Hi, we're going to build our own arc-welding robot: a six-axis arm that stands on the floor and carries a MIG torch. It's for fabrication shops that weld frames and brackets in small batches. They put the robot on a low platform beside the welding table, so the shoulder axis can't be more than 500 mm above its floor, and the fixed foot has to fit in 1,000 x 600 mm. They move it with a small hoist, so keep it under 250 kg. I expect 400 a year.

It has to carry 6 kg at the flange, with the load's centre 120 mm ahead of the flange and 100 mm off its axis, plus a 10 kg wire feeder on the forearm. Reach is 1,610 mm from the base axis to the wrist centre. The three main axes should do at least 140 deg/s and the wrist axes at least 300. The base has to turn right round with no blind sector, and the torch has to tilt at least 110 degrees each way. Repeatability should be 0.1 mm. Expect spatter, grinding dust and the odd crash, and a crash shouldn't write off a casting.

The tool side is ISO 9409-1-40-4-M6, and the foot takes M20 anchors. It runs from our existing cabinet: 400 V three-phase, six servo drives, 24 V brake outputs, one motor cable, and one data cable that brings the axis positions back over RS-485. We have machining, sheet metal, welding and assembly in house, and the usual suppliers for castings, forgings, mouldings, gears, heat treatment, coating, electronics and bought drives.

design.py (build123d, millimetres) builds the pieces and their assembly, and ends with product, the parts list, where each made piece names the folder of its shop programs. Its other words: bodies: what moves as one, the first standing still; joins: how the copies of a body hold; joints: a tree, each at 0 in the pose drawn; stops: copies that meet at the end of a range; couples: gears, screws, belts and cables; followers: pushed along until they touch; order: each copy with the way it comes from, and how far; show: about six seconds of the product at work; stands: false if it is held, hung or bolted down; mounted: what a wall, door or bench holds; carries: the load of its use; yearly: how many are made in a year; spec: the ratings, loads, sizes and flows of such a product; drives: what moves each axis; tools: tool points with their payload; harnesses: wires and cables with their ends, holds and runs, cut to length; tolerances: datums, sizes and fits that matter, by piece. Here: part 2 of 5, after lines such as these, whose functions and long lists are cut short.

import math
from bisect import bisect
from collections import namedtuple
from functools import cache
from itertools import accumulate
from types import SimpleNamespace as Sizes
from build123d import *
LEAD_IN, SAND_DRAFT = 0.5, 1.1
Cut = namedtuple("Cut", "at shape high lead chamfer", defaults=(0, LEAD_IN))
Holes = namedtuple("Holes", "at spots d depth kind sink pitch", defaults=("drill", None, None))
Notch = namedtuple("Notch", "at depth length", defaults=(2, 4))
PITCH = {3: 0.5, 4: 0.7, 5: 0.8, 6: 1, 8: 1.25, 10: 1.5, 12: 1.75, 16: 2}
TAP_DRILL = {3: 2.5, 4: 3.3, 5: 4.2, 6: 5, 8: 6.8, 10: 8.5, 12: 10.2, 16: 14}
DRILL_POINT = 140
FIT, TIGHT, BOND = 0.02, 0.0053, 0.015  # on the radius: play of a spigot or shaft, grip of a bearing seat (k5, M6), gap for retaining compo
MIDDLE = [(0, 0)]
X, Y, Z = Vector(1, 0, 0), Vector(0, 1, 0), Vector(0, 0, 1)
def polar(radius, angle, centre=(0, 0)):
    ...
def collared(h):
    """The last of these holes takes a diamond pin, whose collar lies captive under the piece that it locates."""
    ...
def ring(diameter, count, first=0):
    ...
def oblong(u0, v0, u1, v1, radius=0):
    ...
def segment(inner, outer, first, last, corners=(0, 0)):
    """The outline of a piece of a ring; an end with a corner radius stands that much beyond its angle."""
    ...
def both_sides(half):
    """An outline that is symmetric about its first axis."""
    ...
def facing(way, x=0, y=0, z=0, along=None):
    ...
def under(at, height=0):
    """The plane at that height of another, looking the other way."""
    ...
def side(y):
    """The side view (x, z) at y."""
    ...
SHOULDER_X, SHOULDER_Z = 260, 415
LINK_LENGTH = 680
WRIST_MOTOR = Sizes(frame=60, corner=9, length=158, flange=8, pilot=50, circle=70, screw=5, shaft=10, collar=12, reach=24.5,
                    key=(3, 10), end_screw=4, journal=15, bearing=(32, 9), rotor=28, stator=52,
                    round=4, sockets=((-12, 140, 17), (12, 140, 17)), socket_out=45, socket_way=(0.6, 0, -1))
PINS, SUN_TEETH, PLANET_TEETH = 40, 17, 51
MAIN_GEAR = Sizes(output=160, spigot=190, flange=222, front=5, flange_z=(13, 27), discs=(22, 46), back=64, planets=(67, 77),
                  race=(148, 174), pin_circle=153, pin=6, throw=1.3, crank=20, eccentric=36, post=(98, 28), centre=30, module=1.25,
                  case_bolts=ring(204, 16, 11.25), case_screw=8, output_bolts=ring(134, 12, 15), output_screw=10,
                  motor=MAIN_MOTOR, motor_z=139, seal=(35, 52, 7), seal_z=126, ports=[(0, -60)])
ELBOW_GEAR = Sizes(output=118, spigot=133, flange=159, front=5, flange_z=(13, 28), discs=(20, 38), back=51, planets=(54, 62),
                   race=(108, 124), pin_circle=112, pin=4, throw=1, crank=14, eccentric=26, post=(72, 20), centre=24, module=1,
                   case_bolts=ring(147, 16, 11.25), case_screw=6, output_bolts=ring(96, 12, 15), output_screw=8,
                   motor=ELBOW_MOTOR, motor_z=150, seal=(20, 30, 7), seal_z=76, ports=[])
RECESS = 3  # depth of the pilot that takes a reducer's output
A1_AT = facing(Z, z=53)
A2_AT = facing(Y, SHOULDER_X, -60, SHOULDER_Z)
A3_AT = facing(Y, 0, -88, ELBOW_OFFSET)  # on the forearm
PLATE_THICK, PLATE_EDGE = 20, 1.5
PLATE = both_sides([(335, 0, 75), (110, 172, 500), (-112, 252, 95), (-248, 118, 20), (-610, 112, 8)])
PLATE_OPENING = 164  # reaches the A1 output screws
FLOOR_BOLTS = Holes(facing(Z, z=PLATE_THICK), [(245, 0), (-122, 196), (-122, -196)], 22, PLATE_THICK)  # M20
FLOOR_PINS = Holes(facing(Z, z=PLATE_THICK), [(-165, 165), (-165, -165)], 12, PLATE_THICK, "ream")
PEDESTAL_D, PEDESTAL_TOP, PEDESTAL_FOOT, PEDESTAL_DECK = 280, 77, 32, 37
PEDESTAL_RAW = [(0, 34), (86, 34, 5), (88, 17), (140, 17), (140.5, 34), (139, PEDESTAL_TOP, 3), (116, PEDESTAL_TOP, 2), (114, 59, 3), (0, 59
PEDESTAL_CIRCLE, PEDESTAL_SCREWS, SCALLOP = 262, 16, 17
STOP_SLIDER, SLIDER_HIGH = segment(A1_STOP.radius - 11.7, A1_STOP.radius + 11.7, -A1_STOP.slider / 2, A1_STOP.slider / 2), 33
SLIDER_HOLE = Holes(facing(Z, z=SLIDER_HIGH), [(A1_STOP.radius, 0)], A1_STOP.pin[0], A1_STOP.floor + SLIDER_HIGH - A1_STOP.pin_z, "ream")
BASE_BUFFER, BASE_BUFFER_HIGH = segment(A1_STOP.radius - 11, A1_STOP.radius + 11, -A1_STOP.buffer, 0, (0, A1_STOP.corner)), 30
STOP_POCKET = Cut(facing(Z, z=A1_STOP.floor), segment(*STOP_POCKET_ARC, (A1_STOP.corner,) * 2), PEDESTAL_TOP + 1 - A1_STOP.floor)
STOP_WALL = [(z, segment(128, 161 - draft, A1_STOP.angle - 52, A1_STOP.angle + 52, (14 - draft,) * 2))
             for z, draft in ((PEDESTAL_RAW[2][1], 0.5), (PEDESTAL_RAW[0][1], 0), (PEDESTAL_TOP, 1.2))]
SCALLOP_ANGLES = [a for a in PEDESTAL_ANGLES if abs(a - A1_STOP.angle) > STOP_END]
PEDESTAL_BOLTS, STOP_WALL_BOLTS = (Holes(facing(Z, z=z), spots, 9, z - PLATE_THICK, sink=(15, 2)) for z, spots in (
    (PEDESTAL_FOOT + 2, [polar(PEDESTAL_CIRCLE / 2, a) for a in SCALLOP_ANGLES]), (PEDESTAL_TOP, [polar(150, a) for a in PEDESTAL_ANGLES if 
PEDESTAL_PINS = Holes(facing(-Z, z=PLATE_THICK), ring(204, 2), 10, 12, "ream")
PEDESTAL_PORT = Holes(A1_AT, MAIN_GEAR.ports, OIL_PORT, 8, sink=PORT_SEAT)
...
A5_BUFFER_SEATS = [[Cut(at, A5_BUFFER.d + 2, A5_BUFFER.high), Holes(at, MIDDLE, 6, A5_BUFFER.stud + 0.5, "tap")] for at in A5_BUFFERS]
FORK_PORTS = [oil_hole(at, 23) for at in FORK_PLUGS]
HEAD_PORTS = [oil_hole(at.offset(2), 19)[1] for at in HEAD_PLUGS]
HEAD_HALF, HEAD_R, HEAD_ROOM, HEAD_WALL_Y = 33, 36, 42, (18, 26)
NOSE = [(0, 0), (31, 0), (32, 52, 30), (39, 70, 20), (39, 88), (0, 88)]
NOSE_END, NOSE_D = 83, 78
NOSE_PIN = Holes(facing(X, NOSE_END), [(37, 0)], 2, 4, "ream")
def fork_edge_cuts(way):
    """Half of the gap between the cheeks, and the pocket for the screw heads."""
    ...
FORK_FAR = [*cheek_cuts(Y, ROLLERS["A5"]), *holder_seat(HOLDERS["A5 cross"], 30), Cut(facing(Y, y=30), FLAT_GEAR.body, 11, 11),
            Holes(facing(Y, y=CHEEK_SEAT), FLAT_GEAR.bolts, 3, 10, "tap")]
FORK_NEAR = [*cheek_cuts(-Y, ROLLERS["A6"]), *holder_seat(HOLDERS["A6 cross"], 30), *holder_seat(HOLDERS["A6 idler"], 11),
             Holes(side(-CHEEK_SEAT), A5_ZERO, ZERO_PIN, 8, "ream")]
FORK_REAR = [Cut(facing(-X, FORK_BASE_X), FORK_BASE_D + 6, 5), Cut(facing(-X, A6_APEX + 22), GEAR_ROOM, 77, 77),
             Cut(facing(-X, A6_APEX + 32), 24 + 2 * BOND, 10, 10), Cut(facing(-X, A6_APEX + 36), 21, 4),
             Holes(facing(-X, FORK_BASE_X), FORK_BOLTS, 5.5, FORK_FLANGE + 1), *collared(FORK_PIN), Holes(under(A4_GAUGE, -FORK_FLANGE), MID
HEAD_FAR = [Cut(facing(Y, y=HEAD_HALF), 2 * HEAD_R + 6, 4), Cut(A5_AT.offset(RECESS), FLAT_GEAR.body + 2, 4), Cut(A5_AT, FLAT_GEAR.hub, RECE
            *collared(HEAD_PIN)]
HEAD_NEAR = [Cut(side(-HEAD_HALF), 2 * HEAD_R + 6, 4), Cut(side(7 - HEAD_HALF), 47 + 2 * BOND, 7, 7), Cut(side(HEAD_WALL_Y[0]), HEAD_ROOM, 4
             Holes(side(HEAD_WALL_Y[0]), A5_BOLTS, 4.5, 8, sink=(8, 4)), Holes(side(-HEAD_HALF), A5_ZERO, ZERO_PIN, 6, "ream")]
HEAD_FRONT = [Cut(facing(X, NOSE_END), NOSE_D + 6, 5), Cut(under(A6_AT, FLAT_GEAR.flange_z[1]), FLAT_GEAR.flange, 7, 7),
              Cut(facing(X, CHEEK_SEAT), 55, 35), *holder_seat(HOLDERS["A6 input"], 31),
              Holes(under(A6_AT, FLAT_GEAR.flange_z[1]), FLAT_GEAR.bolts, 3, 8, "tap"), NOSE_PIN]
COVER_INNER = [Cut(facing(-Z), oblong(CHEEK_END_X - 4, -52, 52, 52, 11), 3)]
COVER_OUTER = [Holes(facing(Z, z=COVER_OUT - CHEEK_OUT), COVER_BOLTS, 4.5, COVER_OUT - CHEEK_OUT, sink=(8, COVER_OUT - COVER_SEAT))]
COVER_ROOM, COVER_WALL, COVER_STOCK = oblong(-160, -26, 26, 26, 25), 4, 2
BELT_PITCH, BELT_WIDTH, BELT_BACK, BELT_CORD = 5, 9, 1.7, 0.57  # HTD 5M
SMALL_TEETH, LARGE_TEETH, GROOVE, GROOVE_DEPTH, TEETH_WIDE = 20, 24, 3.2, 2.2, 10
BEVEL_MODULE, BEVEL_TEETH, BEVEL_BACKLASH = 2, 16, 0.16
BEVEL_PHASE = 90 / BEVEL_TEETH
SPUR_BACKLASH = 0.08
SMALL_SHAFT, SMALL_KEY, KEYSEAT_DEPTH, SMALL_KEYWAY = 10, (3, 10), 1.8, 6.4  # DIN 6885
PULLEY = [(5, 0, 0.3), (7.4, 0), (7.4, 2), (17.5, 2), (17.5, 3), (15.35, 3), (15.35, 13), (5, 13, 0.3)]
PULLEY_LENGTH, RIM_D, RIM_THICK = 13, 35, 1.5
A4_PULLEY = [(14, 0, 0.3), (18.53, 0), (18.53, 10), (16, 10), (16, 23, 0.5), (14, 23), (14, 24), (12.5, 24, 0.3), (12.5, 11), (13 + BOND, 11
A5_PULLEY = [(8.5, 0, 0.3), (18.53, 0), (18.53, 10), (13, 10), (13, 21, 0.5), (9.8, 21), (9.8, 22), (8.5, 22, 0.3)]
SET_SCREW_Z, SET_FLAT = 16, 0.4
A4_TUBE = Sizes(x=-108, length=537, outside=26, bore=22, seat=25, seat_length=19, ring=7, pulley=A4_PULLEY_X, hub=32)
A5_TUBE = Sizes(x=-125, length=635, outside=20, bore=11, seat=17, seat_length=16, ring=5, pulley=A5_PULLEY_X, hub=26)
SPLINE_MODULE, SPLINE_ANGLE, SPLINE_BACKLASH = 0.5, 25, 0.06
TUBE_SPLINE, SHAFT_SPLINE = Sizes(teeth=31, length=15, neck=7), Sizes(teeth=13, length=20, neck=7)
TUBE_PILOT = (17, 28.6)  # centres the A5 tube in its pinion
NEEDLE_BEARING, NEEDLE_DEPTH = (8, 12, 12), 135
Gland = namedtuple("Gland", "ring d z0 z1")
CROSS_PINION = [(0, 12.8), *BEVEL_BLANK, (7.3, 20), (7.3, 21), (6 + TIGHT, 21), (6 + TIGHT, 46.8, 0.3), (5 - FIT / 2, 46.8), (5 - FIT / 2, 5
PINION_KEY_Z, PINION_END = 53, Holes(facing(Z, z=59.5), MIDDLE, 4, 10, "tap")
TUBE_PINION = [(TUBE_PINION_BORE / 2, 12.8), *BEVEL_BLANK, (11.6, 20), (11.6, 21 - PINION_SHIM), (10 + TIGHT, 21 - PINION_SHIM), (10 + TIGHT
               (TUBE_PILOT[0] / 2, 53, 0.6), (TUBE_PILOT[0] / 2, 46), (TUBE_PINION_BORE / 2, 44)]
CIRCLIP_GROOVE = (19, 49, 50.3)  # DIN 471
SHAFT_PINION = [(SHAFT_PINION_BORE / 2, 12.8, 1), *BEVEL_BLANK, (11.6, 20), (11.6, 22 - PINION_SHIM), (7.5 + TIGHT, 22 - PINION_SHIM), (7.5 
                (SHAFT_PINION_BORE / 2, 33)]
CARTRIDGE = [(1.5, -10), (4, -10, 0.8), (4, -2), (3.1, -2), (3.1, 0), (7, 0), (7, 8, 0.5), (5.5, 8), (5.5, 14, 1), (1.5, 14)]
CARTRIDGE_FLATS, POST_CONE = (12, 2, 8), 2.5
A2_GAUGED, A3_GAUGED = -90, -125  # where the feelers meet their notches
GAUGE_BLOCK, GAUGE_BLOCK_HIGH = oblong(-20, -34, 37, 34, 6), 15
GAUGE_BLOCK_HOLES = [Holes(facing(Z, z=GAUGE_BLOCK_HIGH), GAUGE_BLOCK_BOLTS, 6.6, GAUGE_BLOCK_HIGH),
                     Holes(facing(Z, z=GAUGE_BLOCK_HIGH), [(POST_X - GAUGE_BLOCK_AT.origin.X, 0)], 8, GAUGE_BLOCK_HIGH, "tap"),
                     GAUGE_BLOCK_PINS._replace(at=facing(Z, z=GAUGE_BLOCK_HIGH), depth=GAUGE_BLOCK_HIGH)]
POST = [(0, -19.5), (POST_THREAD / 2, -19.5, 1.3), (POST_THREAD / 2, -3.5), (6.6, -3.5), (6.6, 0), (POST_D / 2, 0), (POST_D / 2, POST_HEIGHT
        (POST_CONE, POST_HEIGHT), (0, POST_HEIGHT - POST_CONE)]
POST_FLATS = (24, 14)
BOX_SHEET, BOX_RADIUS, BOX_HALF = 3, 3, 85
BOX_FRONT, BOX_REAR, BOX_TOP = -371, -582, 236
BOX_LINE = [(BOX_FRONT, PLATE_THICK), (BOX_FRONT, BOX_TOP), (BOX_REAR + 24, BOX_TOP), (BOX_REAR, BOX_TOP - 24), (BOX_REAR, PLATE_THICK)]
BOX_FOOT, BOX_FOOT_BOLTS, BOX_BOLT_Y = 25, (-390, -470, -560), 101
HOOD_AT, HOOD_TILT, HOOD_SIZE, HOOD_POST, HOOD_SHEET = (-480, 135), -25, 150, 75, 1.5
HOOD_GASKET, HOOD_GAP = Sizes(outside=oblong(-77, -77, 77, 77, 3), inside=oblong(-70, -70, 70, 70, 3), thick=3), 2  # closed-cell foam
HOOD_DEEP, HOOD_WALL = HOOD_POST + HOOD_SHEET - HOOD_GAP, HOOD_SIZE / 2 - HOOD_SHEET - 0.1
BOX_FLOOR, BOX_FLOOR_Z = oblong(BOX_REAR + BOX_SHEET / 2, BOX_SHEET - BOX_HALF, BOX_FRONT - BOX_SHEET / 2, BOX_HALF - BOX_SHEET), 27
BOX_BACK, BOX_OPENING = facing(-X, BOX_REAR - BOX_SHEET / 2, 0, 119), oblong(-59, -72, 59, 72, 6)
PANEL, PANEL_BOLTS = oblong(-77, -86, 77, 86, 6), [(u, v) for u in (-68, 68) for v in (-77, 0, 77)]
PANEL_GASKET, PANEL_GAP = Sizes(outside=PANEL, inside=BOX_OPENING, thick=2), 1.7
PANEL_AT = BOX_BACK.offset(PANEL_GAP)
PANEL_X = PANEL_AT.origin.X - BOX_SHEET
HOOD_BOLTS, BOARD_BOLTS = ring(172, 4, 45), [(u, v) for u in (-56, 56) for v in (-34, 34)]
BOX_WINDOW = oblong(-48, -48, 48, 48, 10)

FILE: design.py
BOARD_SIZE, BOARD_THICK, BOARD_HOLE, BOARD_POST = (122, 108), 1.6, 3.2, 40  # resolver board
OUTLET_AT, OUTLET_SIZE, OUTLET_FLANGE, OUTLET_HIGH, OUTLET_BOLTS = facing(Z, -415, 0, BOX_TOP + BOX_SHEET / 2), 80, 20, 36, ring(88, 4, 45)
MOTOR_SOCKET_AT, MOTOR_SOCKET_HOLE, MOTOR_SOCKET_BOLTS = facing(-X, PANEL_X, 0, 90), oblong(-41, -18, 41, 18, 3), [(u, v) for u in (-51.5, 51.5) for v in (-16, 16)]  # size 16 B
DATA_SOCKET_AT, DATA_SOCKET_HOLE = facing(-X, PANEL_X, -42, 172), 20
BOX_EARTH, FLOOR_EARTH = facing(X, PANEL_AT.origin.X, 42, 170), (-599, 64)
BAR_RADIUS, GUARD_TOP = 6, 438
GUARD_LINE = [(-199, SKIRT_PAD_Z + GUARD_THICK / 2), (GUARD_X, SKIRT_PAD_Z + GUARD_THICK / 2), (-142, 380), (-80, GUARD_TOP), (28, GUARD_TOP), (80, 416)]
GUARD_RUN = (Vector(GUARD_LINE[2]) - Vector(GUARD_LINE[1])).normalized()
GUARD_LEG = facing(Vector(GUARD_RUN.Y, 0, -GUARD_RUN.X), GUARD_X, TIE_SPOT[1], GUARD_LINE[1][1])
TIE_SLOTS = [oblong(-6, v - 3, 6, v + 3, 2) for v in (33, 51)]
# The conduit drags its stay round a pivot on the A1 axis
STAY_WIDTH, STAY_TOP = 36, 476
PIVOT_D, PIVOT_HEAD, PIVOT_PLAY, PIVOT_END_PLAY, THRUST_WASHER = 16, (30, 4), 0.3, 0.6, 1.5
PIVOT_AT, PIVOT_SHANK = facing(Z, z=GUARD_TOP + GUARD_THICK / 2), THRUST_WASHER + GUARD_THICK + PIVOT_END_PLAY
PIVOT_TOP, STAY_Z = PIVOT_SHANK + PIVOT_HEAD[1], GUARD_TOP + GUARD_THICK + THRUST_WASHER + 0.05
STAY_PIVOT = [(4.25, 0), (PIVOT_D / 2, 0, 0.4), (PIVOT_D / 2, PIVOT_SHANK), (PIVOT_HEAD[0] / 2, PIVOT_SHANK), (PIVOT_HEAD[0] / 2, PIVOT_TOP, 1), (4.25, PIVOT_TOP)]
STAY_LINE = [(20, STAY_Z), (-28, STAY_Z), (-116, STAY_TOP), (-158, STAY_TOP)]
# The stay swings freely between the ends of a slot in the guard, which keeps its ring out of the link arm's way
STAY_RANGE, STAY_PIN = (-90, 5), Sizes(radius=20, d=6, length=14, slot=7)
STAY_PIN_HOLE = Holes(facing(-Z, z=STAY_Z - GUARD_THICK / 2), [(-STAY_PIN.radius, 0)], STAY_PIN.d, GUARD_THICK, "ream")
STAY_SLOT = segment(STAY_PIN.radius - STAY_PIN.slot / 2, STAY_PIN.radius + STAY_PIN.slot / 2, *(180 + end for end in STAY_RANGE), (STAY_PIN.d / 2,) * 2)
GUIDE_X, GUIDE_RISE = -140, 47
GUIDE_RING = [(33, -10, -7), (50, -10, -3), (50, 10, -3), (33, 10, -7)]
GUIDE_FOOT = [Cut(facing(-Y, y=-GUIDE_RISE), 50, 3), Holes(facing(-Y, y=-GUIDE_RISE), MIDDLE, 6, 16, "tap")]
BRACKET_LINE = [(BRACKET_THICK / 2, BRACKET_HIGH), (BRACKET_THICK / 2, BRACKET_THICK / 2), (BRACKET_FOOT, BRACKET_THICK / 2)]
ELBOW_HOLDER = facing(-X, 0, BRACKET_SHIFT, ELBOW_CLAMP.z - BRACKET_Z, along=Vector(0, *polar(1, ELBOW_CLAMP.rise)))
BRACKET_HOLES = [Holes(facing(Z, z=BRACKET_THICK), BRACKET_BOLTS, 6.6, BRACKET_THICK), Holes(ELBOW_HOLDER, MIDDLE, 6, BRACKET_THICK, "tap")]
# The gauge strap is a hook: its toe is screwed down, its shank follows the stop strip, and its head carries the cartridge
STRAP = [(106, -12, 8), (137, -18, 14), (152, -2, 14), (146, 19, 10), (121, 21, 9), (114, 46, 60), (102, 86, 20), (72, 108, 7), (61, 94, 5),
         (82, 74, 40), (103, 34, 100)]
STRAP_THICK, STRAP_GAUGE = 8, (75, 94)


def link_notch(x, y, gauge, turn):
    """In the link arm's back, where a gauge comes to stand after that turn about the axis at x."""
    spot = Vector(gauge).rotate(Axis.Z, turn)
    at = facing(Y, x + spot.X, y, spot.Y, along=Vector(spot.X, 0, spot.Y))
    return [Cut(at, 16, 4), Notch(at)]


LINK_NOTCHES = [link_notch(0, -67, (SHOULDER_GAUGE.origin.X - SHOULDER_X, SHOULDER_GAUGE.origin.Z - SHOULDER_Z), A2_GAUGED),
                link_notch(LINK_LENGTH, -78.5, STRAP_GAUGE, -A3_GAUGED)]


# ================================================================ features
def spans(outline, chamfered=False):
    """Each corner of a closed outline as (entry, exit, arc centre or None, turns left)."""
    out = []
    for before, (u, v, *size), after in zip([outline[-1], *outline[:-1]], outline, [*outline[1:], outline[0]]):
        here = Vector(u, v)
        a, b = (Vector(*before[:2]) - here).normalized(), (Vector(*after[:2]) - here).normalized()
        half, left, size = math.radians(a.get_angle(b)) / 2, a.cross(b).Z < 0, size[0] if size else 0
        if not size or chamfered and size > 0:
            out.append((here + a * size, here + b * size, None, left))
        else:
            back = abs(size) / math.tan(half)
            out.append((here + a * back, here + b * back, here + (a + b).normalized() * (abs(size) / math.sin(half)), left))
    return out


def drawn(shape, at=Plane.XY, chamfered=False):
    """The sketch of a diameter or an outline."""
    with BuildSketch(at) as sketch:
        if isinstance(shape, list):
            corners = spans(shape, chamfered)
            with BuildLine():
                for (a, b, centre, _), following in zip(corners, [*corners[1:], corners[0]]):
                    if centre is not None:
                        ThreePointArc(a, centre + ((a + b) / 2 - centre).normalized() * (a - centre).length, b)
                    elif (b - a).length > 1e-6:
                        Line(a, b)
                    if (following[0] - b).length > 1e-6:
                        Line(b, following[0])
            make_face()
        else:
            Circle(shape / 2)
    return sketch.sketch


def prism(shape, at, height, mode=Mode.ADD):
    return extrude(drawn(shape, at), height, dir=at.z_dir, mode=mode)


def turned(profile, at=Plane.XY, mode=Mode.ADD, cast=False):
    """Revolves a profile about the plane's normal. On cast profiles, and where it is negative, the third size is a radius."""
    return revolve(drawn(profile, Plane(at.origin, x_dir=at.x_dir, z_dir=-at.y_dir), not cast), Axis(at.origin, at.z_dir), mode=mode)


def sleeve(bore, outside, z0, z1, edge=0):
    return [(bore / 2, z0), (outside / 2, z0, edge), (outside / 2, z1, edge), (bore / 2, z1)]


def boss(at, diameter, below, above=3):
    """A drafted round pad with machining stock."""
    turned([(0, -below), (diameter / 2 + 0.04 * (below + above), -below), (diameter / 2, above), (0, above)], at)


def gable(at, size):
    """Slopes a raw end face away from the parting, y = 0."""
    slope = size * math.tan(math.radians(SAND_DRAFT))
    prism(both_sides([(0, 0), (-slope, size), (10, size)]), Plane(at.origin, x_dir=at.z_dir, z_dir=at.z_dir.cross(Y)).offset(-size), 2 * size, Mode.SUBTRACT)


def slab(outline, half, edge):
    """A side outline, drafted both ways from y = 0, with round edges."""
    with BuildPart() as part:
        extrude(drawn(outline, side(0)), half, taper=1.5)
        fillet(max(part.faces().filter_by(Axis.Y), key=lambda f: abs(f.center().Y)).edges(), edge)
        mirror(about=Plane.XZ)
    return part.part


def hole_profile(h):
    r = h.d / 2
    mouth = [(0, 0), (h.sink[0] / 2, 0), (h.sink[0] / 2, -h.sink[1]), (r, -h.sink[1])] if h.sink else [(0, 0), (r, 0)]
    if h.kind == "drill":
        return [*mouth, (r, -h.depth), (0, -h.depth)]
    core, deep = pilot_hole(h)
    return [*mouth, (r, -h.depth), (core / 2, -h.depth), (core / 2, -deep), (0, -deep - drill_tip(core))]


def pilot_hole(h):
    """Diameter and depth of the drill that goes before a tap or reamer."""
    return (h.d - h.pitch if h.pitch else TAP_DRILL[h.d], h.depth + 2 * PITCH[h.d]) if h.kind == "tap" else (h.d - 0.2, h.depth + 1)


def drill_tip(d):
    return d / 2 / math.tan(math.radians(DRILL_POINT / 2))


def notch_room(n):
    with BuildPart() as part:
        prism([(-n.depth, 0), (0, -n.depth), (n.depth, 0)], facing(X, -n.length / 2), n.length)
        for hand in (1, -1):
            turned([(0, -n.depth), (n.depth, 0), (0, 0)], facing(Z, hand * n.length / 2, along=X * -hand))
    return part.part


def gland(g):
    turned(sleeve(g.d, g.d + 6, g.z0, g.z1), mode=Mode.SUBTRACT)


def pad(outline, at, below, above):
    """A drafted pad with machining stock."""
    extrude(drawn(outline, at.offset(-below)), below + above, dir=at.z_dir, taper=2)


def machine(features):
    """Mills and then drills the piece that is being built."""
    cuts, holes = [], []
    for f in features:
        if isinstance(f, Holes):
            tool = turned(hole_profile(f), mode=Mode.PRIVATE)
            holes += [f.at.location * Pos(*spot) * tool for spot in f.spots]
        elif isinstance(f, Notch):
            holes.append(f.at.location * notch_room(f))
        elif f.lead:
            r = f.shape / 2
            cuts.append(turned([(0, 0), (r, 0), (r, f.lead - f.chamfer), (r + f.chamfer, f.lead), (0, f.lead)], f.at, Mode.PRIVATE))
        else:
            cuts.append(prism(f.shape, f.at, f.high, Mode.PRIVATE))
    for tools in (cuts, holes):
        if tools:
            add(tools, mode=Mode.SUBTRACT)


def section(height, u0, u1, near0, near1, far0, far1, fullness):
    """A rounded outline from u0 to u1; both halves lean in from the parting."""
    halves, lean, steps = [], math.tan(math.radians(2)), 14
    for way, d0, d1 in ((-1, near0, near1), (1, far0, far1)):
        fine = []
        for k in range(401):
            c, s = polar(1, k * 180 / 400)
            t = math.copysign(abs(c) ** (2 / fullness), c)
            deep = (d0 + (d1 - d0) * (t + 1) / 2) * (abs(s) ** (2 / fullness) if 0 < k < 400 else 0)
            fine.append(Vector((u0 + u1) / 2 + ((u1 - u0) / 2 - lean * deep) * t, way * deep, height))
        run = [0, *accumulate(math.hypot((b.X - a.X) / (u1 - u0), (b.Y - a.Y) / (d0 + d1)) for a, b in zip(fine, fine[1:]))]
        marks = [(bisect(run, s := run[-1] * k / steps) - 1, s) for k in range(1, steps)]
        points = [fine[0], *(fine[i] + (fine[i + 1] - fine[i]) * ((s - run[i]) / (run[i + 1] - run[i])) for i, s in marks), fine[-1]]
        ends = [Vector(-lean, way) * abs(points[1].Y), Vector(-lean, -way) * abs(points[-2].Y)]
        halves.append(Edge.make_spline(points, ends, parameters=list(range(steps + 1)), scale=False))
    return Wire(halves)


def sculpt(rows, count, at=Plane.XY):
    """A loft through evenly spaced sections, on curves that pass through the rows without overshooting."""
    steps = [math.hypot(b[0] - a[0], max(abs(v - u) for u, v in zip(a[1:7], b[1:7]))) for a, b in zip(rows, rows[1:])]
    rates = [[(v - u) / h for u, v in zip(a, b)] for a, b, h in zip(rows, rows[1:], steps)]
    slopes = [rates[0], *([2 * p * q / (p + q) if p * q > 0 else 0 for p, q in zip(a, b)] for a, b in zip(rates, rates[1:])), rates[-1]]
    starts, wires = [0, *accumulate(steps)], []
    for i in range(count):
        s = i * starts[-1] / (count - 1)
        k = min(bisect(starts, s) - 1, len(steps) - 1)
        t, h = (s - starts[k]) / steps[k], steps[k]
        wires.append(at * section(*((1 + 2 * t) * (1 - t) ** 2 * a + t * (1 - t) ** 2 * h * p + t * t * (3 - 2 * t) * b + t * t * (t - 1) * h * q
                                    for a, b, p, q in zip(rows[k], rows[k + 1], slopes[k], slopes[k + 1]))))
    return Solid.make_loft(wires)


def thinner(rows, wall):
    """The rows of the room inside a wall."""
    out = []
    for k, row in enumerate(rows):
        a, b = rows[max(k - 1, 0)], rows[min(k + 1, len(rows) - 1)]
        out.append((row[0], *(row[i] + wall * math.hypot(1, (b[i] - a[i]) / (b[0] - a[0])) * (1 if i == 1 else -1) for i in range(1, 7)), row[7]))
    return out


# ================================================================ castings
@cache
def pedestal_outside():
    with BuildPart() as part:
        turned(PEDESTAL_RAW, cast=True)
        loft([drawn(outline, facing(Z, z=z)) for z, outline in STOP_WALL], ruled=True)
        with BuildSketch(facing(Z, z=PEDESTAL_FOOT + 2)):
            with Locations(*(Rot(0, 0, a) * Pos(PEDESTAL_CIRCLE / 2 + 10) for a in SCALLOP_ANGLES)):
                SlotCenterToCenter(20, SCALLOP)
        extrude(amount=PEDESTAL_TOP, taper=-1.5, mode=Mode.SUBTRACT)
    return part.part


def make_pedestal():
    with BuildPart() as part:
        add(pedestal_outside())
        machine([*PEDESTAL_BELOW, *PEDESTAL_ABOVE, *PEDESTAL_SIDE, *PEDESTAL_DRAIN, PEDESTAL_PORT, *collared(PEDESTAL_PINS), STOP_POCKET, STOP_WALL_BOLTS])
    return part.part


def column_sweep(inset):
    """All that lies above the column's hollow back; it is crowned for draft."""
    with BuildPart() as part:
        for y in (0, 180):
            a, b, c = (Vector(x, z) + Vector(0.6, -0.8) * (inset + y * 0.04 - 4) for x, z in COLUMN_BACK)
            with BuildSketch(side(y)):
                with BuildLine():
                    ThreePointArc(a, b, c)
                    Polyline(c, (a.X - 40, c.Y), (a.X - 40, a.Y), a)
                make_face()
        loft(ruled=True)
        mirror(about=Plane.XZ)
    return part.part


def column_rib(x, z, angle, length, y0, y1):
    """A rib that grows out of the column's wall toward the shoulder."""
    at = facing(-Y, x, -20, z, along=Vector(math.cos(math.radians(angle)), 0, math.sin(math.radians(angle))))
    foot, top = Vector(x, y0, z), Vector(x, y1, z) + at.x_dir * length
    with BuildPart() as part:
        extrude(drawn(oblong(-20, -RIB_HALF, length + 6, RIB_HALF, 14), at), 100, taper=4)
        split(bisect_by=Plane(foot, z_dir=(top - foot).cross(at.y_dir)), keep=Keep.BOTTOM)
        fillet(min(part.faces(), key=lambda f: f.normal_at().Y).edges(), 6)
    return part.part


@cache
def column_outside():
    with BuildPart() as skirt:
        extrude(drawn(SKIRT, side(0)), SKIRT_R + 5, both=True, taper=SAND_DRAFT)
        turned(SKIRT_RIM, mode=Mode.INTERSECT, cast=True)
    with BuildPart() as part:
        add(sculpt(COLUMN_ROWS, 30))
        add(column_sweep(0), mode=Mode.SUBTRACT)
        turned(DISH, A2_AT, Mode.SUBTRACT, cast=True)
        turned(SHOULDER_RING[:3] + [(0, 58)], A2_AT)
        add(skirt.part)
        turned(HUB, cast=True)
        gable(facing(-Z, z=74.5), HUB_R + 5)
        for rib in COLUMN_RIBS:
            add(column_rib(*rib))
        add(slab(SHOULDER_LUG, 17, 4))
        boss(WALL_HOLDER, 30, 60)
        for x0, x1, y in SKIRT_PADS:
            extrude(drawn(oblong(x0, 150, x1, SKIRT_PAD_Z + 2 + abs(y) / 50), side(0)), abs(y), dir=Y * y, taper=1.1)
        turned(MOTOR_HOLLOW, A2_AT, Mode.SUBTRACT, cast=True)
    return part.part


@cache
def column_room():
    with BuildPart() as part:
        add(sculpt(thinner(COLUMN_ROWS, COLUMN_WALL)[1:9], 16))
        split(bisect_by=facing(Z, z=COLUMN_FLOOR))
        add(column_sweep(COLUMN_WALL), mode=Mode.SUBTRACT)
        turned(DISH, A2_AT.offset(COLUMN_WALL + 4), Mode.SUBTRACT, cast=True)
        prism(MOTOR_WELL, facing(Z, z=190), 290)
        prism(CABLE_GAP, facing(X, -175), 80)
        turned(A1_POT, A1_AT, Mode.SUBTRACT, cast=True)
        turned([(0, 0), (133, 0), (133, 56, 6), (105, 60, 8), (103, 200), (0, 200)], A2_AT, Mode.SUBTRACT, cast=True)
        prism([(SHOULDER_X, SHOULDER_Z), (400, 235), (480, 480), (140, 480)], side(150), 250, Mode.SUBTRACT)
    return part.part


def column_oil_rooms():
    return [turned(room, at, Mode.PRIVATE, cast=True) for room, at in ((A1_OIL_ROOM, A1_AT), (A2_OIL_ROOM, A2_AT))]


def make_column():
    with BuildPart() as part:
        add(column_outside())
        add(column_room(), mode=Mode.SUBTRACT)
        add(column_oil_rooms(), mode=Mode.SUBTRACT)
        machine(COLUMN_BELOW + COLUMN_ABOVE + COLUMN_NEAR + COLUMN_FAR + [STOP_GROOVE])
    return part.part


def link_plan(y, inset):
    """The link arm's waisted outline at y, with its draft."""
    inset += abs(y - LINK_PARTING) * math.tan(math.radians(LINK_DRAFT))
    low, high = (r - inset for r in LINK_HUBS)
    a, b = polar(low, 83), polar(high, 99, (LINK_LENGTH, 0))
    with BuildSketch(side(y)) as plan:
        with BuildLine():
            flank = Spline(a, *((x, half - inset) for x, half in LINK_WAIST), b, tangents=(polar(1, -7), polar(1, 9)))
            mirror(flank, Plane.XZ)
            ThreePointArc(a, (-low, 0), (a[0], -a[1]))
            ThreePointArc(b, (LINK_LENGTH + high, 0), (b[0], -b[1]))
        make_face()
    return plan.sketch


def link_beam(inset=0, skin=0):
    with BuildPart() as part:
        loft([link_plan(y, inset) for y in ((-190, -72) if inset else (-190, LINK_PARTING, -50))], ruled=True)
        with BuildSketch(facing(Z, z=-120)):
            with BuildLine():
                crown = Spline(*((x, y + skin) for x, y in LINK_FACE))
                Polyline(crown @ 1, (LINK_FACE[-1][0], -200), (LINK_FACE[0][0], -200), crown @ 0)
            make_face()
        extrude(amount=240, dir=Z, mode=Mode.SUBTRACT)
        fillet(min(part.faces(), key=lambda f: f.normal_at().Y).edges(), LINK_EDGE - skin)
        prism([*((x, y - inset, *r) for x, y, *r in LINK_BACK), (LINK_BACK[-1][0], 0), (LINK_BACK[0][0], 0)], facing(Z, z=-120), 240, Mode.SUBTRACT)
        prism([(x, high - inset, *r) for x, high, *r in LINK_SCOOP], SCOOP_AT, SCOOP_LENGTH, Mode.SUBTRACT)
        back = [e for f in part.faces() if f.normal_at().Y > 0.5 for e in f.edges()]
        fillet([e for e in back if back.count(e) == 1], 5)
    return part.part


@cache
def link_outside():
    with BuildPart() as part:
        add(link_beam())
        boss(LINK_A2.offset(RECESS), 188, 10)
        pad(HATCH_LID, LINK_HATCH, 8, 4)
        for x, outline, y in LINK_LUGS:
            extrude(drawn(outline, facing(-Y, x, y)), y - LINK_PARTING - 2, taper=-2)
    return part.part


def egg(circles, at, grow=0):
    """Two circles (u, radius) and their tangents."""
    (x0, r0), (x1, r1) = sorted(circles)
    angle = math.degrees(math.acos((r0 - r1) / (x1 - x0)))
    with BuildSketch(at) as window:
        with BuildLine():
            rear = CenterArc((x0, 0), r0 + grow, angle, 360 - 2 * angle)
            front = CenterArc((x1, 0), r1 + grow, -angle, 2 * angle)
            Line(rear @ 0, front @ 1)
            Line(rear @ 1, front @ 0)
        make_face()
    return window.sketch


@cache
def link_room():
    with BuildPart() as part:
        add(link_beam(LINK_WALL, LINK_SKIN))
        for circles in LINK_WINDOWS:
            extrude(egg(circles, side(LINK_PARTING - 2)), 115, dir=-Y)
        prism(oblong(-110, -110, 82, 110, 30), under(LINK_A2), LINK_FLOORS[0] + 3, Mode.SUBTRACT)
        prism(LINK_A3_FLOOR, facing(Z, z=-90), 180, Mode.SUBTRACT)
    return part.part


def make_link_arm():
    with BuildPart() as part:
        add(link_outside())
        add(link_room(), mode=Mode.SUBTRACT)
        machine([*LINK_INNER, *LINK_OUTER, LINK_PORT, *HATCH_SEAT, *LINK_NOTCHES[0], *LINK_NOTCHES[1]])
    return part.part

def forearm_tube(wall=0):
    rows = [(x, z0, z1, half, half, half, half, n) for x, z0, z1, half, n in TUBE_ROWS]
    return sculpt(thinner(rows, wall)[:7] if wall else rows, 14 if wall else 22, facing(X, along=Z))


@cache
def forearm_outside():
    r = WRIST_FLANGE_D / 2
    with BuildPart() as part:
        turned(ELBOW_DRUM, A3_AT, cast=True)
        add(slab(BELT_CASE, BELT_CASE_HALF, 3.5))
        add(forearm_tube())
        turned([(0, -17), (r - 5, -17), (r, -10, 6), (r, 3), (0, 5)], facing(X, WRIST_FACE.origin.X, along=Z), cast=True)
        add(slab(FOREARM_RIB, FOREARM_RIB_HALF, 2))
        for at in LOAD_PADS:
            turned([(0, -20), (16, -20), (12, 2.5), (0, 3)], at)
        boss(REAR_HOLDER, 26, REAR_HOLDER.origin.Y)
        boss(FOREARM_EARTH, 16, 10)
        pad(BELT_LID, BELT_LID_AT, 3, 2)
        pad(STRAP_BOSS, ELBOW_FACE, -ELBOW_FACE.origin.Y, 3)
    return part.part


@cache
def forearm_room():
    x0, x1, half = BULKHEAD
    with BuildPart() as part:
        add(slab(BELT_ROOM, BELT_CASE_HALF - FOREARM_WALL, 3))
        add(forearm_tube(FOREARM_WALL))
        turned([(0, 0), (101, 0), (101, 52), (80, 60), (60, 80), (30, 90), (0, 90)], A3_AT, Mode.SUBTRACT)
        turned(DRUM_ROOM, A3_AT, cast=True)
        prism(oblong(x0, -half, x1, half, 5), side(60), 120, Mode.SUBTRACT)
        for at in LOAD_PADS:
            turned([(0, -20), (10, -20, 4), (14, 0), (0, 0)], at, Mode.SUBTRACT, cast=True)
        turned([(0, -22), (9, -22, 3), (11, 0), (0, 0)], REAR_HOLDER, Mode.SUBTRACT, cast=True)
        for at in ELBOW_PLUGS:
            prism(oblong(-16, -12, 12, 12, 5), at.offset(5), -45, Mode.SUBTRACT)
        prism(TUBE_MOUTH, facing(X, 335, along=Z), 105)
        prism(26, facing(X, x0 - 5), 25)
        prism(DRUM_MOUTH, A3_AT.offset(130), 23)
        for at in WRIST_MOTORS.values():
            prism(WRIST_MOTOR.pilot - 6, at.offset(-14), 44)
    return part.part


def make_forearm():
    with BuildPart() as part:
        add(forearm_outside())
        add(forearm_room(), mode=Mode.SUBTRACT)
        turned(ELBOW_OIL_ROOM, A3_AT, Mode.SUBTRACT, cast=True)
        machine(FOREARM_NEAR + FOREARM_FAR + FOREARM_REAR + FOREARM_FRONT + FOREARM_TOP + ELBOW_PORTS)
    return part.part


def cheek_outline(at, inset):
    """The side outline of the fork and its covers."""
    r, end, corner = CHEEK_R - inset, CHEEK_END_X + inset, CHEEK_WAIST[-1][0] - CHEEK_END_X - inset
    a, waist = polar(r, 108), [(x, half - inset) for x, half in CHEEK_WAIST]
    with BuildSketch(at) as outline:
        with BuildLine():
            flank = Spline(a, *waist, tangents=(polar(1, 198), (-1, 0)))
            bend = CenterArc((waist[-1][0], waist[-1][1] - corner), corner, 90, 90)
            mirror([flank, bend], Plane.XZ)
            Line(bend @ 1, (end, -(bend @ 1).Y))
            ThreePointArc(a, (r, 0), (a[0], -a[1]))
        make_face()
    return outline.sketch


@cache
def fork_outside():
    r = FORK_BASE_D / 2
    with BuildPart() as part:
        loft([cheek_outline(side(y), inset) for y, inset in ((-CHEEK_OUT - 3, 0), (0, -1.2), (CHEEK_OUT + 3, 0))], ruled=True)
        turned([(0, -5), (r, -5), (r, 24, 20), (43, 52, 40), (36, 80), (0, 80)], facing(X, FORK_BASE_X, along=Z), cast=True)
        gable(facing(-X, FORK_BASE_X - 4), 60)
    return part.part


def fork_throat():
    with BuildPart() as part:
        prism(THROAT, side(CHEEK_IN + 0.5), 2 * CHEEK_IN + 1)
        for way in (Y, -Y):  # stock round the A5 bores
            turned([(0, 0), (36, 0), (39, 3), (0, 3)], facing(way).offset(CHEEK_IN - 2), Mode.SUBTRACT)
    return part.part


def make_fork():
    with BuildPart() as part:
        add(fork_outside())
        add(fork_throat(), mode=Mode.SUBTRACT)
        machine(FORK_FAR + FORK_NEAR + fork_edge_cuts(Z) + fork_edge_cuts(-Z) + FORK_REAR)
        for port, seat in zip(FORK_PORTS, A5_BUFFER_SEATS):
            machine(port + seat)
    return part.part


@cache
def cover_outside():
    with BuildPart() as part:
        loft([cheek_outline(facing(Z, z=-COVER_STOCK), 0), cheek_outline(facing(Z, z=COVER_OUT - CHEEK_OUT), 0.6)], ruled=True)
        fillet(part.faces().sort_by(Axis.Z)[-1].edges(), 11)
    return part.part


def cover_room():
    with BuildPart() as part:
        extrude(drawn(COVER_ROOM, facing(Z, z=-COVER_STOCK)), COVER_OUT - CHEEK_OUT + COVER_STOCK - COVER_WALL, taper=3)
        fillet(part.faces().sort_by(Axis.Z)[-1].edges(), 3)
    return part.part


def make_fork_cover():
    with BuildPart() as part:
        add(cover_outside())
        add(cover_room(), mode=Mode.SUBTRACT)
        machine(COVER_INNER + COVER_OUTER)
    return part.part


@cache
def head_outside():
    with BuildPart() as part:
        turned([(0, -HEAD_HALF - 3), (HEAD_R - 1, -HEAD_HALF - 3), (HEAD_R, 0), (HEAD_R - 1, HEAD_HALF + 3), (0, HEAD_HALF + 3)], facing(Y))
        turned(NOSE, facing(X, along=Z), cast=True)
        turned([(0, -22), (6, -20, 2), (6, 5), (0, 5)], facing(X, NOSE_END, NOSE_PIN.spots[0][0] - 2, along=Z), cast=True)
        gable(facing(X, NOSE_END + 3.5), 45)
    return part.part


def make_head():
    with BuildPart() as part:
        add(head_outside())
        machine(HEAD_FAR + HEAD_NEAR + HEAD_FRONT + HEAD_PORTS)
    return part.part


# ================================================================ plate and sheet pieces
PLATE_TOP = facing(Z, z=PLATE_THICK)
PLATE_HOLES = [FLOOR_BOLTS, FLOOR_PINS, Holes(PLATE_TOP, PEDESTAL_PINS.spots, PEDESTAL_PINS.d, PLATE_THICK, "ream"),
               Holes(PLATE_TOP, PEDESTAL_BOLTS.spots + STOP_WALL_BOLTS.spots, 8, PLATE_THICK, "tap"), Holes(PLATE_TOP, [(POST_X, 0)], POST_THREAD, PLATE_THICK, "tap"),
               Holes(PLATE_TOP, [*((x, y) for x in BOX_FOOT_BOLTS for y in (-BOX_BOLT_Y, BOX_BOLT_Y)), EARTH_SPOT, FLOOR_EARTH], 6, PLATE_THICK, "tap")]


def make_base_plate():
    with BuildPart() as part:
        prism(PLATE, Plane.XY, PLATE_THICK)
        chamfer(part.faces().sort_by(Axis.Z)[-1].edges(), PLATE_EDGE)
        prism(PLATE_OPENING, Plane.XY, PLATE_THICK, Mode.SUBTRACT)
        machine(PLATE_HOLES)
    return part.part


def bent(line, thick, radius):
    """The outline of a strip that is bent along a line."""
    points, sides = [Vector(p) for p in line], ([], [])
    ways = [(b - a).normalized() for a, b in zip(points, points[1:])]
    for p, a, b in zip(points, [ways[0], *ways], [*ways, ways[-1]]):
        across, turn = Z.cross(a + b) / (1 + a.dot(b)) * (thick / 2), a.cross(b).Z
        for edge, hand in zip(sides, (1, -1)):
            q = p + across * hand
            edge.append((q.X, q.Y, (radius if turn * hand > 0 else radius + thick) if abs(turn) > 1e-6 else 0))
    return sides[1] + sides[0][::-1]


def pierce(at, spots, d, depth):
    machine([Holes(at, spots, d, depth)])


def make_box_shell():
    half = BOX_HALF - BOX_SHEET
    with BuildPart() as part:
        prism(bent(BOX_LINE, BOX_SHEET, BOX_RADIUS), side(half), 2 * half)
        pierce(OUTLET_AT, MIDDLE, CONDUIT + 4, BOX_SHEET)
        pierce(OUTLET_AT, OUTLET_BOLTS, 6.6, BOX_SHEET)
        prism(BOX_OPENING, BOX_BACK, -BOX_SHEET, Mode.SUBTRACT)
        pierce(BOX_BACK, PANEL_BOLTS, 5, BOX_SHEET)
    return part.part


def flat_piece(outline, thick, *holes, windows=()):
    """holes: (spots, diameter) each."""
    with BuildPart() as part:
        prism(outline, Plane.XY, thick)
        for window in windows:
            prism(window, Plane.XY, thick, Mode.SUBTRACT)
        for spots, d in holes:
            pierce(facing(Z, z=thick), spots, d, thick)
    return part.part


def make_box_floor():
    return flat_piece(BOX_FLOOR, BOX_SHEET)


def make_hood_gasket():
    return flat_piece(HOOD_GASKET.outside, HOOD_GASKET.thick, windows=[HOOD_GASKET.inside])


def make_panel_gasket():
    return flat_piece(PANEL_GASKET.outside, PANEL_GASKET.thick, (PANEL_BOLTS, 5.5), windows=[PANEL_GASKET.inside])


def make_hatch_lid():
    return flat_piece(HATCH_LID, HATCH_THICK, (HATCH_BOLTS, 5.5), (MIDDLE + HATCH_EARTHS, 6.6))


def make_belt_lid():
    return flat_piece(BELT_LID, BELT_LID_THICK, (BELT_LID_BOLTS, 4.5))


def make_motor_slide():
    with BuildPart() as part:
        add(flat_piece(SLIDE, SLIDE_THICK, windows=SLIDE_SLOTS))
        machine(SLIDE_SEAT)
    return part.part


def make_socket_panel():
    with BuildPart() as part:
        prism(PANEL, PANEL_AT, BOX_SHEET)
        pierce(PANEL_AT.offset(BOX_SHEET), PANEL_BOLTS, 5.5, BOX_SHEET)
        pierce(BOX_EARTH, MIDDLE, 6.6, BOX_SHEET)
        prism(MOTOR_SOCKET_HOLE, MOTOR_SOCKET_AT, -BOX_SHEET, Mode.SUBTRACT)
        pierce(MOTOR_SOCKET_AT, MOTOR_SOCKET_BOLTS, 4.5, BOX_SHEET)
        pierce(DATA_SOCKET_AT, MIDDLE, DATA_SOCKET_HOLE, BOX_SHEET)
    return part.part


def hood_plane(way):
    """On the outside of the box's wall that faces that way."""
    u, v = polar(1, HOOD_TILT)
    return facing(way, HOOD_AT[0], way.Y * BOX_HALF, HOOD_AT[1], along=Vector(u, 0, v))


def box_wall():
    """The side wall's outline above its foot."""
    low = PLATE_THICK + BOX_SHEET + BOX_RADIUS
    return [(u, max(v, low), r) for u, v, r in bent(BOX_LINE, BOX_SHEET, BOX_RADIUS)[:len(BOX_LINE)]]


def box_side(way):
    wall, half = box_wall(), BOX_SHEET / 2
    foot = [(way.Y * (BOX_HALF + BOX_FOOT), PLATE_THICK + half), (way.Y * (BOX_HALF - half), PLATE_THICK + half), (way.Y * (BOX_HALF - half), wall[0][1] + 1)]
    with BuildPart() as part:
        prism(wall, side(way.Y * (BOX_HALF - half) + half), BOX_SHEET)
        prism(bent(foot, BOX_SHEET, BOX_RADIUS), facing(X, wall[-1][0]), wall[0][0] - wall[-1][0])
        pierce(PLATE_TOP.offset(BOX_SHEET), [(x, way.Y * BOX_BOLT_Y) for x in BOX_FOOT_BOLTS], 7, BOX_SHEET)
        prism(BOX_WINDOW, hood_plane(way), -BOX_SHEET, Mode.SUBTRACT)
        pierce(hood_plane(way), HOOD_BOLTS, 5.5, BOX_SHEET)
        if way.Y > 0:
            pierce(hood_plane(way), BOARD_BOLTS, 3, BOX_SHEET)
    return part.part


def make_box_side_right():
    return box_side(-Y)


def make_box_side_left():
    return box_side(Y)


def make_hood():
    """A folded tray; its rim is on z = 0. Its walls meet edge to edge, and the corners are TIG welded shut; the beads are left off"""
    edge, top, flat = (HOOD_SIZE - HOOD_SHEET) / 2, HOOD_DEEP - HOOD_SHEET / 2, HOOD_SIZE / 2 - 2 * HOOD_SHEET
    with BuildPart() as part:
        for at in (side(flat), facing(X, -flat)):
            prism(bent([(-edge, 0), (-edge, top), (edge, top), (edge, 0)], HOOD_SHEET, HOOD_SHEET), at, 2 * flat)
        for wall in (X, Y, -X, -Y):
            prism(oblong(edge - HOOD_SHEET / 2, -HOOD_WALL, HOOD_SIZE / 2, HOOD_WALL), facing(Z, along=wall), HOOD_DEEP - 2 * HOOD_SHEET)
        pierce(facing(Z, z=HOOD_DEEP), HOOD_BOLTS, 5.5, HOOD_SHEET)
    return part.part


def make_motor_guard():
    with BuildPart() as part:
        prism(bent(GUARD_LINE, GUARD_THICK, BAR_RADIUS), side(GUARD_WIDTH / 2), GUARD_WIDTH)
        pierce(facing(Z, z=SKIRT_PAD_Z + GUARD_THICK), GUARD_BOLTS, 9, GUARD_THICK)
        pierce(PIVOT_AT, MIDDLE, 8.5, GUARD_THICK)
        prism(STAY_SLOT, PIVOT_AT.offset(-GUARD_THICK), GUARD_THICK, Mode.SUBTRACT)
        for slot in TIE_SLOTS:
            prism(slot, GUARD_LEG.offset(-GUARD_THICK), 2 * GUARD_THICK, Mode.SUBTRACT)
    return part.part


def make_conduit_stay():
    with BuildPart() as part:
        prism(bent(STAY_LINE, GUARD_THICK, BAR_RADIUS), side(STAY_WIDTH / 2), STAY_WIDTH)
        pierce(facing(Z, z=STAY_Z + GUARD_THICK / 2), MIDDLE, PIVOT_D + PIVOT_PLAY, GUARD_THICK)
        pierce(facing(Z, GUIDE_X, 0, STAY_TOP + GUARD_THICK / 2), MIDDLE, 6.6, GUARD_THICK)
        machine([STAY_PIN_HOLE])
    return part.part


def make_elbow_bracket():
    half = BRACKET_WIDTH / 2
    with BuildPart() as part:
        prism(bent(BRACKET_LINE, BRACKET_THICK, BAR_RADIUS), side(half), BRACKET_WIDTH)
        prism([(BRACKET_FOOT - BRACKET_CLIP, -half), (BRACKET_FOOT, -half), (BRACKET_FOOT, BRACKET_CLIP - half)], Plane.XY, BRACKET_THICK, Mode.SUBTRACT)
        prism([(-half, BRACKET_HIGH - BRACKET_TOP_CLIP), (BRACKET_CLIP - half, BRACKET_HIGH), (-half, BRACKET_HIGH)], facing(X), BRACKET_THICK, Mode.SUBTRACT)
        machine(BRACKET_HOLES)
    return part.part


def make_gauge_strap():
    with BuildPart() as part:
        prism(STRAP, Plane.XY, STRAP_THICK)
        pierce(facing(Z, z=STRAP_THICK), STRAP_BOLTS, 6.6, STRAP_THICK)
        pierce(facing(Z, z=STRAP_THICK), [STRAP_GAUGE], 8, STRAP_THICK)
        pierce(facing(Z, z=STRAP_THICK), STRAP_PINS.spots, STRAP_PINS.d, STRAP_THICK)
    return part.part


def stop_strip(s):
    with BuildPart() as part:
        prism(segment(s.inner, s.outer, s.start, s.end), Plane.XY, s.thick)
        machine(strip_holes(s))
    return part.part


def stop_buffer(s):
    with BuildPart() as part:
        prism(buffer_outline(s), Plane.XY, s.thick)
        machine([buffer_hole(s)])
    return part.part


def make_shoulder_strip():
    return stop_strip(SHOULDER_STRIP)


def make_elbow_strip():
    return stop_strip(ELBOW_STRIP)


def make_shoulder_buffer():
    return stop_buffer(SHOULDER_STRIP)


def make_elbow_buffer():
    return stop_buffer(ELBOW_STRIP)


def make_base_buffer():
    return flat_piece(BASE_BUFFER, BASE_BUFFER_HIGH)


def make_stop_slider():
    with BuildPart() as part:
        prism(STOP_SLIDER, Plane.XY, SLIDER_HIGH)
        machine([SLIDER_HOLE])
    return part.part


def make_pulley_rim():
    with BuildPart() as part:
        prism(RIM_D, Plane.XY, RIM_THICK)
        Hole(4.5 / 2)
    return part.part


def make_resolver_board():
    with BuildPart() as part:
        with BuildSketch():
            Rectangle(*BOARD_SIZE)
        extrude(amount=BOARD_THICK)
        pierce(facing(Z, z=BOARD_THICK), BOARD_BOLTS, BOARD_HOLE, BOARD_THICK)
    return part.part


# ================================================================ turned and milled pieces
def flats(across, z0, z1, count=2):
    for k in range(count):
        prism(oblong(across / 2, -20, 30, 20), facing(Z, z=z0, along=Vector(polar(1, 360 * k / count))), z1 - z0, Mode.SUBTRACT)


def keyway(width, to, z0, z1, turn=0):
    prism(oblong(0, -width / 2, to, width / 2), facing(Z, z=z0, along=X.rotate(Axis.Z, turn)), z1 - z0, Mode.SUBTRACT)


def key(size, radius, z, mode=Mode.ADD):
    """A parallel key, or its seat, on the +x side of a shaft."""
    width, length = size
    prism(oblong(-width / 2, -length / 2, width / 2, length / 2, width / 2), facing(X, radius - 0.6 * width, 0, z), width, mode)


def hexagon(across):
    return ring(across / math.cos(math.pi / 6), 6, 30)


def make_zero_post():
    with BuildPart() as part:
        turned(POST)
        flats(POST_FLATS[0], POST_HEIGHT - POST_FLATS[1], POST_HEIGHT)
    return part.part


def make_gauge_block():
    with BuildPart() as part:
        prism(GAUGE_BLOCK, Plane.XY, GAUGE_BLOCK_HIGH)
        machine(GAUGE_BLOCK_HOLES)
    return part.part


def make_gauge_cartridge():
    with BuildPart() as part:
        turned(CARTRIDGE)
        flats(*CARTRIDGE_FLATS)
    return part.part


def make_guide_ring():
    with BuildPart() as part:
        turned(GUIDE_RING)
        machine(GUIDE_FOOT)
    return part.part


def gap_flank(module, teeth, backlash, tip=1, pressure=20, deep=1.25):
    """Half a tooth gap of an involute gear, as (radius, angle): root, start, middle and end of the flank."""
    pitch = module * teeth / 2
    base, root = pitch * math.cos(math.radians(pressure)), pitch - deep * module
    involute = lambda r: math.tan(math.acos(min(base / r, 1))) - math.acos(min(base / r, 1))
    start = max(base, root + 0.2 * module)
    return [(r, math.degrees(math.pi / 2 / teeth + backlash / 2 / pitch - involute(pitch) + involute(r))) for r in (root, start, pitch, pitch + tip * module)]


def gap_sketch(flank, at):
    """A tooth gap, from four points of one flank."""
    a, b, c, d = flank
    with BuildSketch(at) as gap:
        with BuildLine():
            half = [Line(a, b), ThreePointArc(b, c, d)]
            mirror(half, Plane.XZ)
            Line(a, (a[0], -a[1]))
            Line(d, (d[0], -d[1]))
        make_face()
    return gap.sketch


def cut_gaps(flank, count, first, z0, z1):
    """first: where the first gap stands, in pitches from +x."""
    gap = extrude(gap_sketch([polar(*p) for p in flank], facing(Z, z=z0)), z1 - z0, dir=Z, mode=Mode.PRIVATE)
    add([Rot(0, 0, 360 * (k + first) / count) * gap for k in range(count)], mode=Mode.SUBTRACT)


def spur_teeth(module, teeth, z0, z1):
    """A tooth points along +x."""
    cut_gaps(gap_flank(module, teeth, SPUR_BACKLASH, 1.3), teeth, 0.5, z0, z1)


def spline_blank(s, shaft, end):
    """The turned end of a shaft of that radius."""
    tip, start = SPLINE_MODULE * (s.teeth + 2) / 2, end - s.length - s.neck
    return [(shaft, start - 0.5), (tip, start), (tip, end, 0.7)]


def spline_neck(s, end):
    return Gland(None, SPLINE_MODULE * (s.teeth - 2.8), end - s.length - s.neck, end - s.length)


def shaft_spline(s, end):
    gland(spline_neck(s, end))
    cut_gaps(gap_flank(SPLINE_MODULE, s.teeth, SPLINE_BACKLASH, 1.3, SPLINE_ANGLE), s.teeth, 0.5, end - s.length, end)


def hub_flank(s):
    """Half a space of a splined hub, from inside its bore to its root."""
    return [(r, 180 / s.teeth - angle) for r, angle in gap_flank(SPLINE_MODULE, s.teeth, 0, 1.2, SPLINE_ANGLE, 0.8)]


def hub_spline(s, profile):
    cut_gaps(hub_flank(s), s.teeth, 0, 0, max(p[1] for p in profile))


def pinion_sizes(g):
    """Teeth, neck for the hob's run-out, seal journal and hub of a sun pinion, in its reducer's frame."""
    m, tip, neck, journal = g.motor, g.module * (SUN_TEETH / 2 + 1), g.module * (SUN_TEETH / 2 - 1.5), g.seal[0] / 2
    z0, z1, end, floor = g.planets[0] - 1, g.planets[1] + 1, g.motor_z - m.collar, g.motor_z - m.reach - 1
    hub = max(journal, m.shaft / 2 + 5.5)
    shank = [(neck, floor - 6)] if hub == journal else [(neck, g.seal_z - 2), (journal, g.seal_z - 2, 0.5), (journal, floor - 6)]
    profile = [(3.3, z0), (tip, z0, 0.5), (tip, z1), (neck, z1), *shank, (hub, floor - 6, 4.5 if hub == journal else 1.5), (hub, end, 0.5),
               (m.shaft / 2, end, 0.5), (m.shaft / 2, floor), (3.3, floor)]
    return Sizes(profile=profile, teeth=(z0, z1), keyway=(m.key[0], m.shaft / 2 + 2.8, floor + 4, end))


def sun_pinion(g):
    s = pinion_sizes(g)
    with BuildPart() as part:
        turned(s.profile)
        spur_teeth(g.module, SUN_TEETH, *s.teeth)
        keyway(*s.keyway)
    return part.part


def make_main_pinion():
    return sun_pinion(MAIN_GEAR)


def make_elbow_pinion():
    return sun_pinion(ELBOW_GEAR)


def bevel_gap(scale=1):
    """One flank of a mitre gear's tooth gap, and the plane on the back cone that it lies in."""
    cone = BEVEL_MODULE * BEVEL_TEETH / math.sqrt(2)
    flank = [polar(r * scale, a, (-cone * scale, 0)) for r, a in gap_flank(BEVEL_MODULE, BEVEL_TEETH * math.sqrt(2), BEVEL_BACKLASH, 1.25)]
    return flank, Plane((X + Z).normalized() * (cone * scale), x_dir=X - Z, z_dir=X + Z)


def bevel_teeth():
    gap = loft([gap_sketch(*bevel_gap(scale)) for scale in (0.62, 1.1)], ruled=True, mode=Mode.PRIVATE)
    add([Rot(0, 0, BEVEL_PHASE + 360 * k / BEVEL_TEETH) * gap for k in range(BEVEL_TEETH)], mode=Mode.SUBTRACT)

def make_cross_pinion():
    with BuildPart() as part:
        turned(CROSS_PINION)
        bevel_teeth()
        key(SMALL_KEY, SMALL_SHAFT / 2, PINION_KEY_Z, Mode.SUBTRACT)
        machine([PINION_END])
    return part.part


def make_tube_pinion():
    with BuildPart() as part:
        turned(TUBE_PINION)
        turned(sleeve(CIRCLIP_GROOVE[0], 24, *CIRCLIP_GROOVE[1:]), mode=Mode.SUBTRACT)
        bevel_teeth()
        hub_spline(TUBE_SPLINE, TUBE_PINION)
    return part.part


def make_shaft_pinion():
    with BuildPart() as part:
        turned(SHAFT_PINION)
        bevel_teeth()
        hub_spline(SHAFT_SPLINE, SHAFT_PINION)
    return part.part


def tip_radius(teeth):
    return teeth * BELT_PITCH / 2 / math.pi - BELT_CORD


def belt_grooves(teeth, z):
    r, half = tip_radius(teeth), GROOVE / 2
    groove = prism(both_sides([(r + 1, half), (r - GROOVE_DEPTH, half, half)]), facing(Z, z=z), TEETH_WIDE, Mode.PRIVATE)
    add([Rot(0, 0, 360 * k / teeth) * groove for k in range(teeth)], mode=Mode.SUBTRACT)


def make_pulley():
    with BuildPart() as part:
        turned(PULLEY)
        belt_grooves(SMALL_TEETH, PULLEY_LENGTH - TEETH_WIDE)
        keyway(SMALL_KEY[0], SMALL_KEYWAY, 0, PULLEY_LENGTH)
    return part.part


def set_screw_holes(tube):
    return [Holes(facing(way, z=SET_SCREW_Z).offset(tube.hub / 2), MIDDLE, 3, (tube.hub - tube.seat) / 2 + 1, "tap") for way in (X, -X)]


def tube_pulley(profile, tube):
    with BuildPart() as part:
        turned(profile)
        belt_grooves(LARGE_TEETH, 0)
        machine(set_screw_holes(tube))
    return part.part


def make_a4_pulley():
    return tube_pulley(A4_PULLEY, A4_TUBE)


def make_a5_pulley():
    return tube_pulley(A5_PULLEY, A5_TUBE)


def tube_profile(t):
    if t is A4_TUBE:
        front = [(t.outside / 2, t.length - 14), (t.seat / 2 - FIT, t.length - 14), (t.seat / 2 - FIT, t.length, 0.8)]
        inside = [(t.bore / 2, t.length), (t.bore / 2, 0)]
    else:
        (pilot, length), seat = TUBE_PILOT, NEEDLE_BEARING[1] / 2
        front = [(t.outside / 2, t.length - length, 0.2), (pilot / 2 - FIT, t.length - length), *spline_blank(TUBE_SPLINE, pilot / 2 - FIT, t.length)]
        end = [(seat, 0), (seat, NEEDLE_DEPTH), (seat - 0.1, NEEDLE_DEPTH), (seat - 0.1, NEEDLE_DEPTH + 1), (t.bore / 2, NEEDLE_DEPTH + 1.15)]
        inside = [*((r, t.length - z) for r, z in end), *end[::-1]]
    return [(t.seat / 2 - FIT / 2, 0, 0.4), (t.seat / 2 - FIT / 2, t.seat_length - t.ring), (t.seat / 2 + TIGHT, t.seat_length - t.ring + 0.5),
            (t.seat / 2 + TIGHT, t.seat_length), (t.outside / 2, t.seat_length, 0.5 * (t is A5_TUBE)), *front, *inside]


def set_flats(t):
    """Across, from and to of the flats that the pulley's set screws bear on."""
    z = t.pulley + SET_SCREW_Z - t.x
    return t.seat - 2 * SET_FLAT, z - 3, z + 3
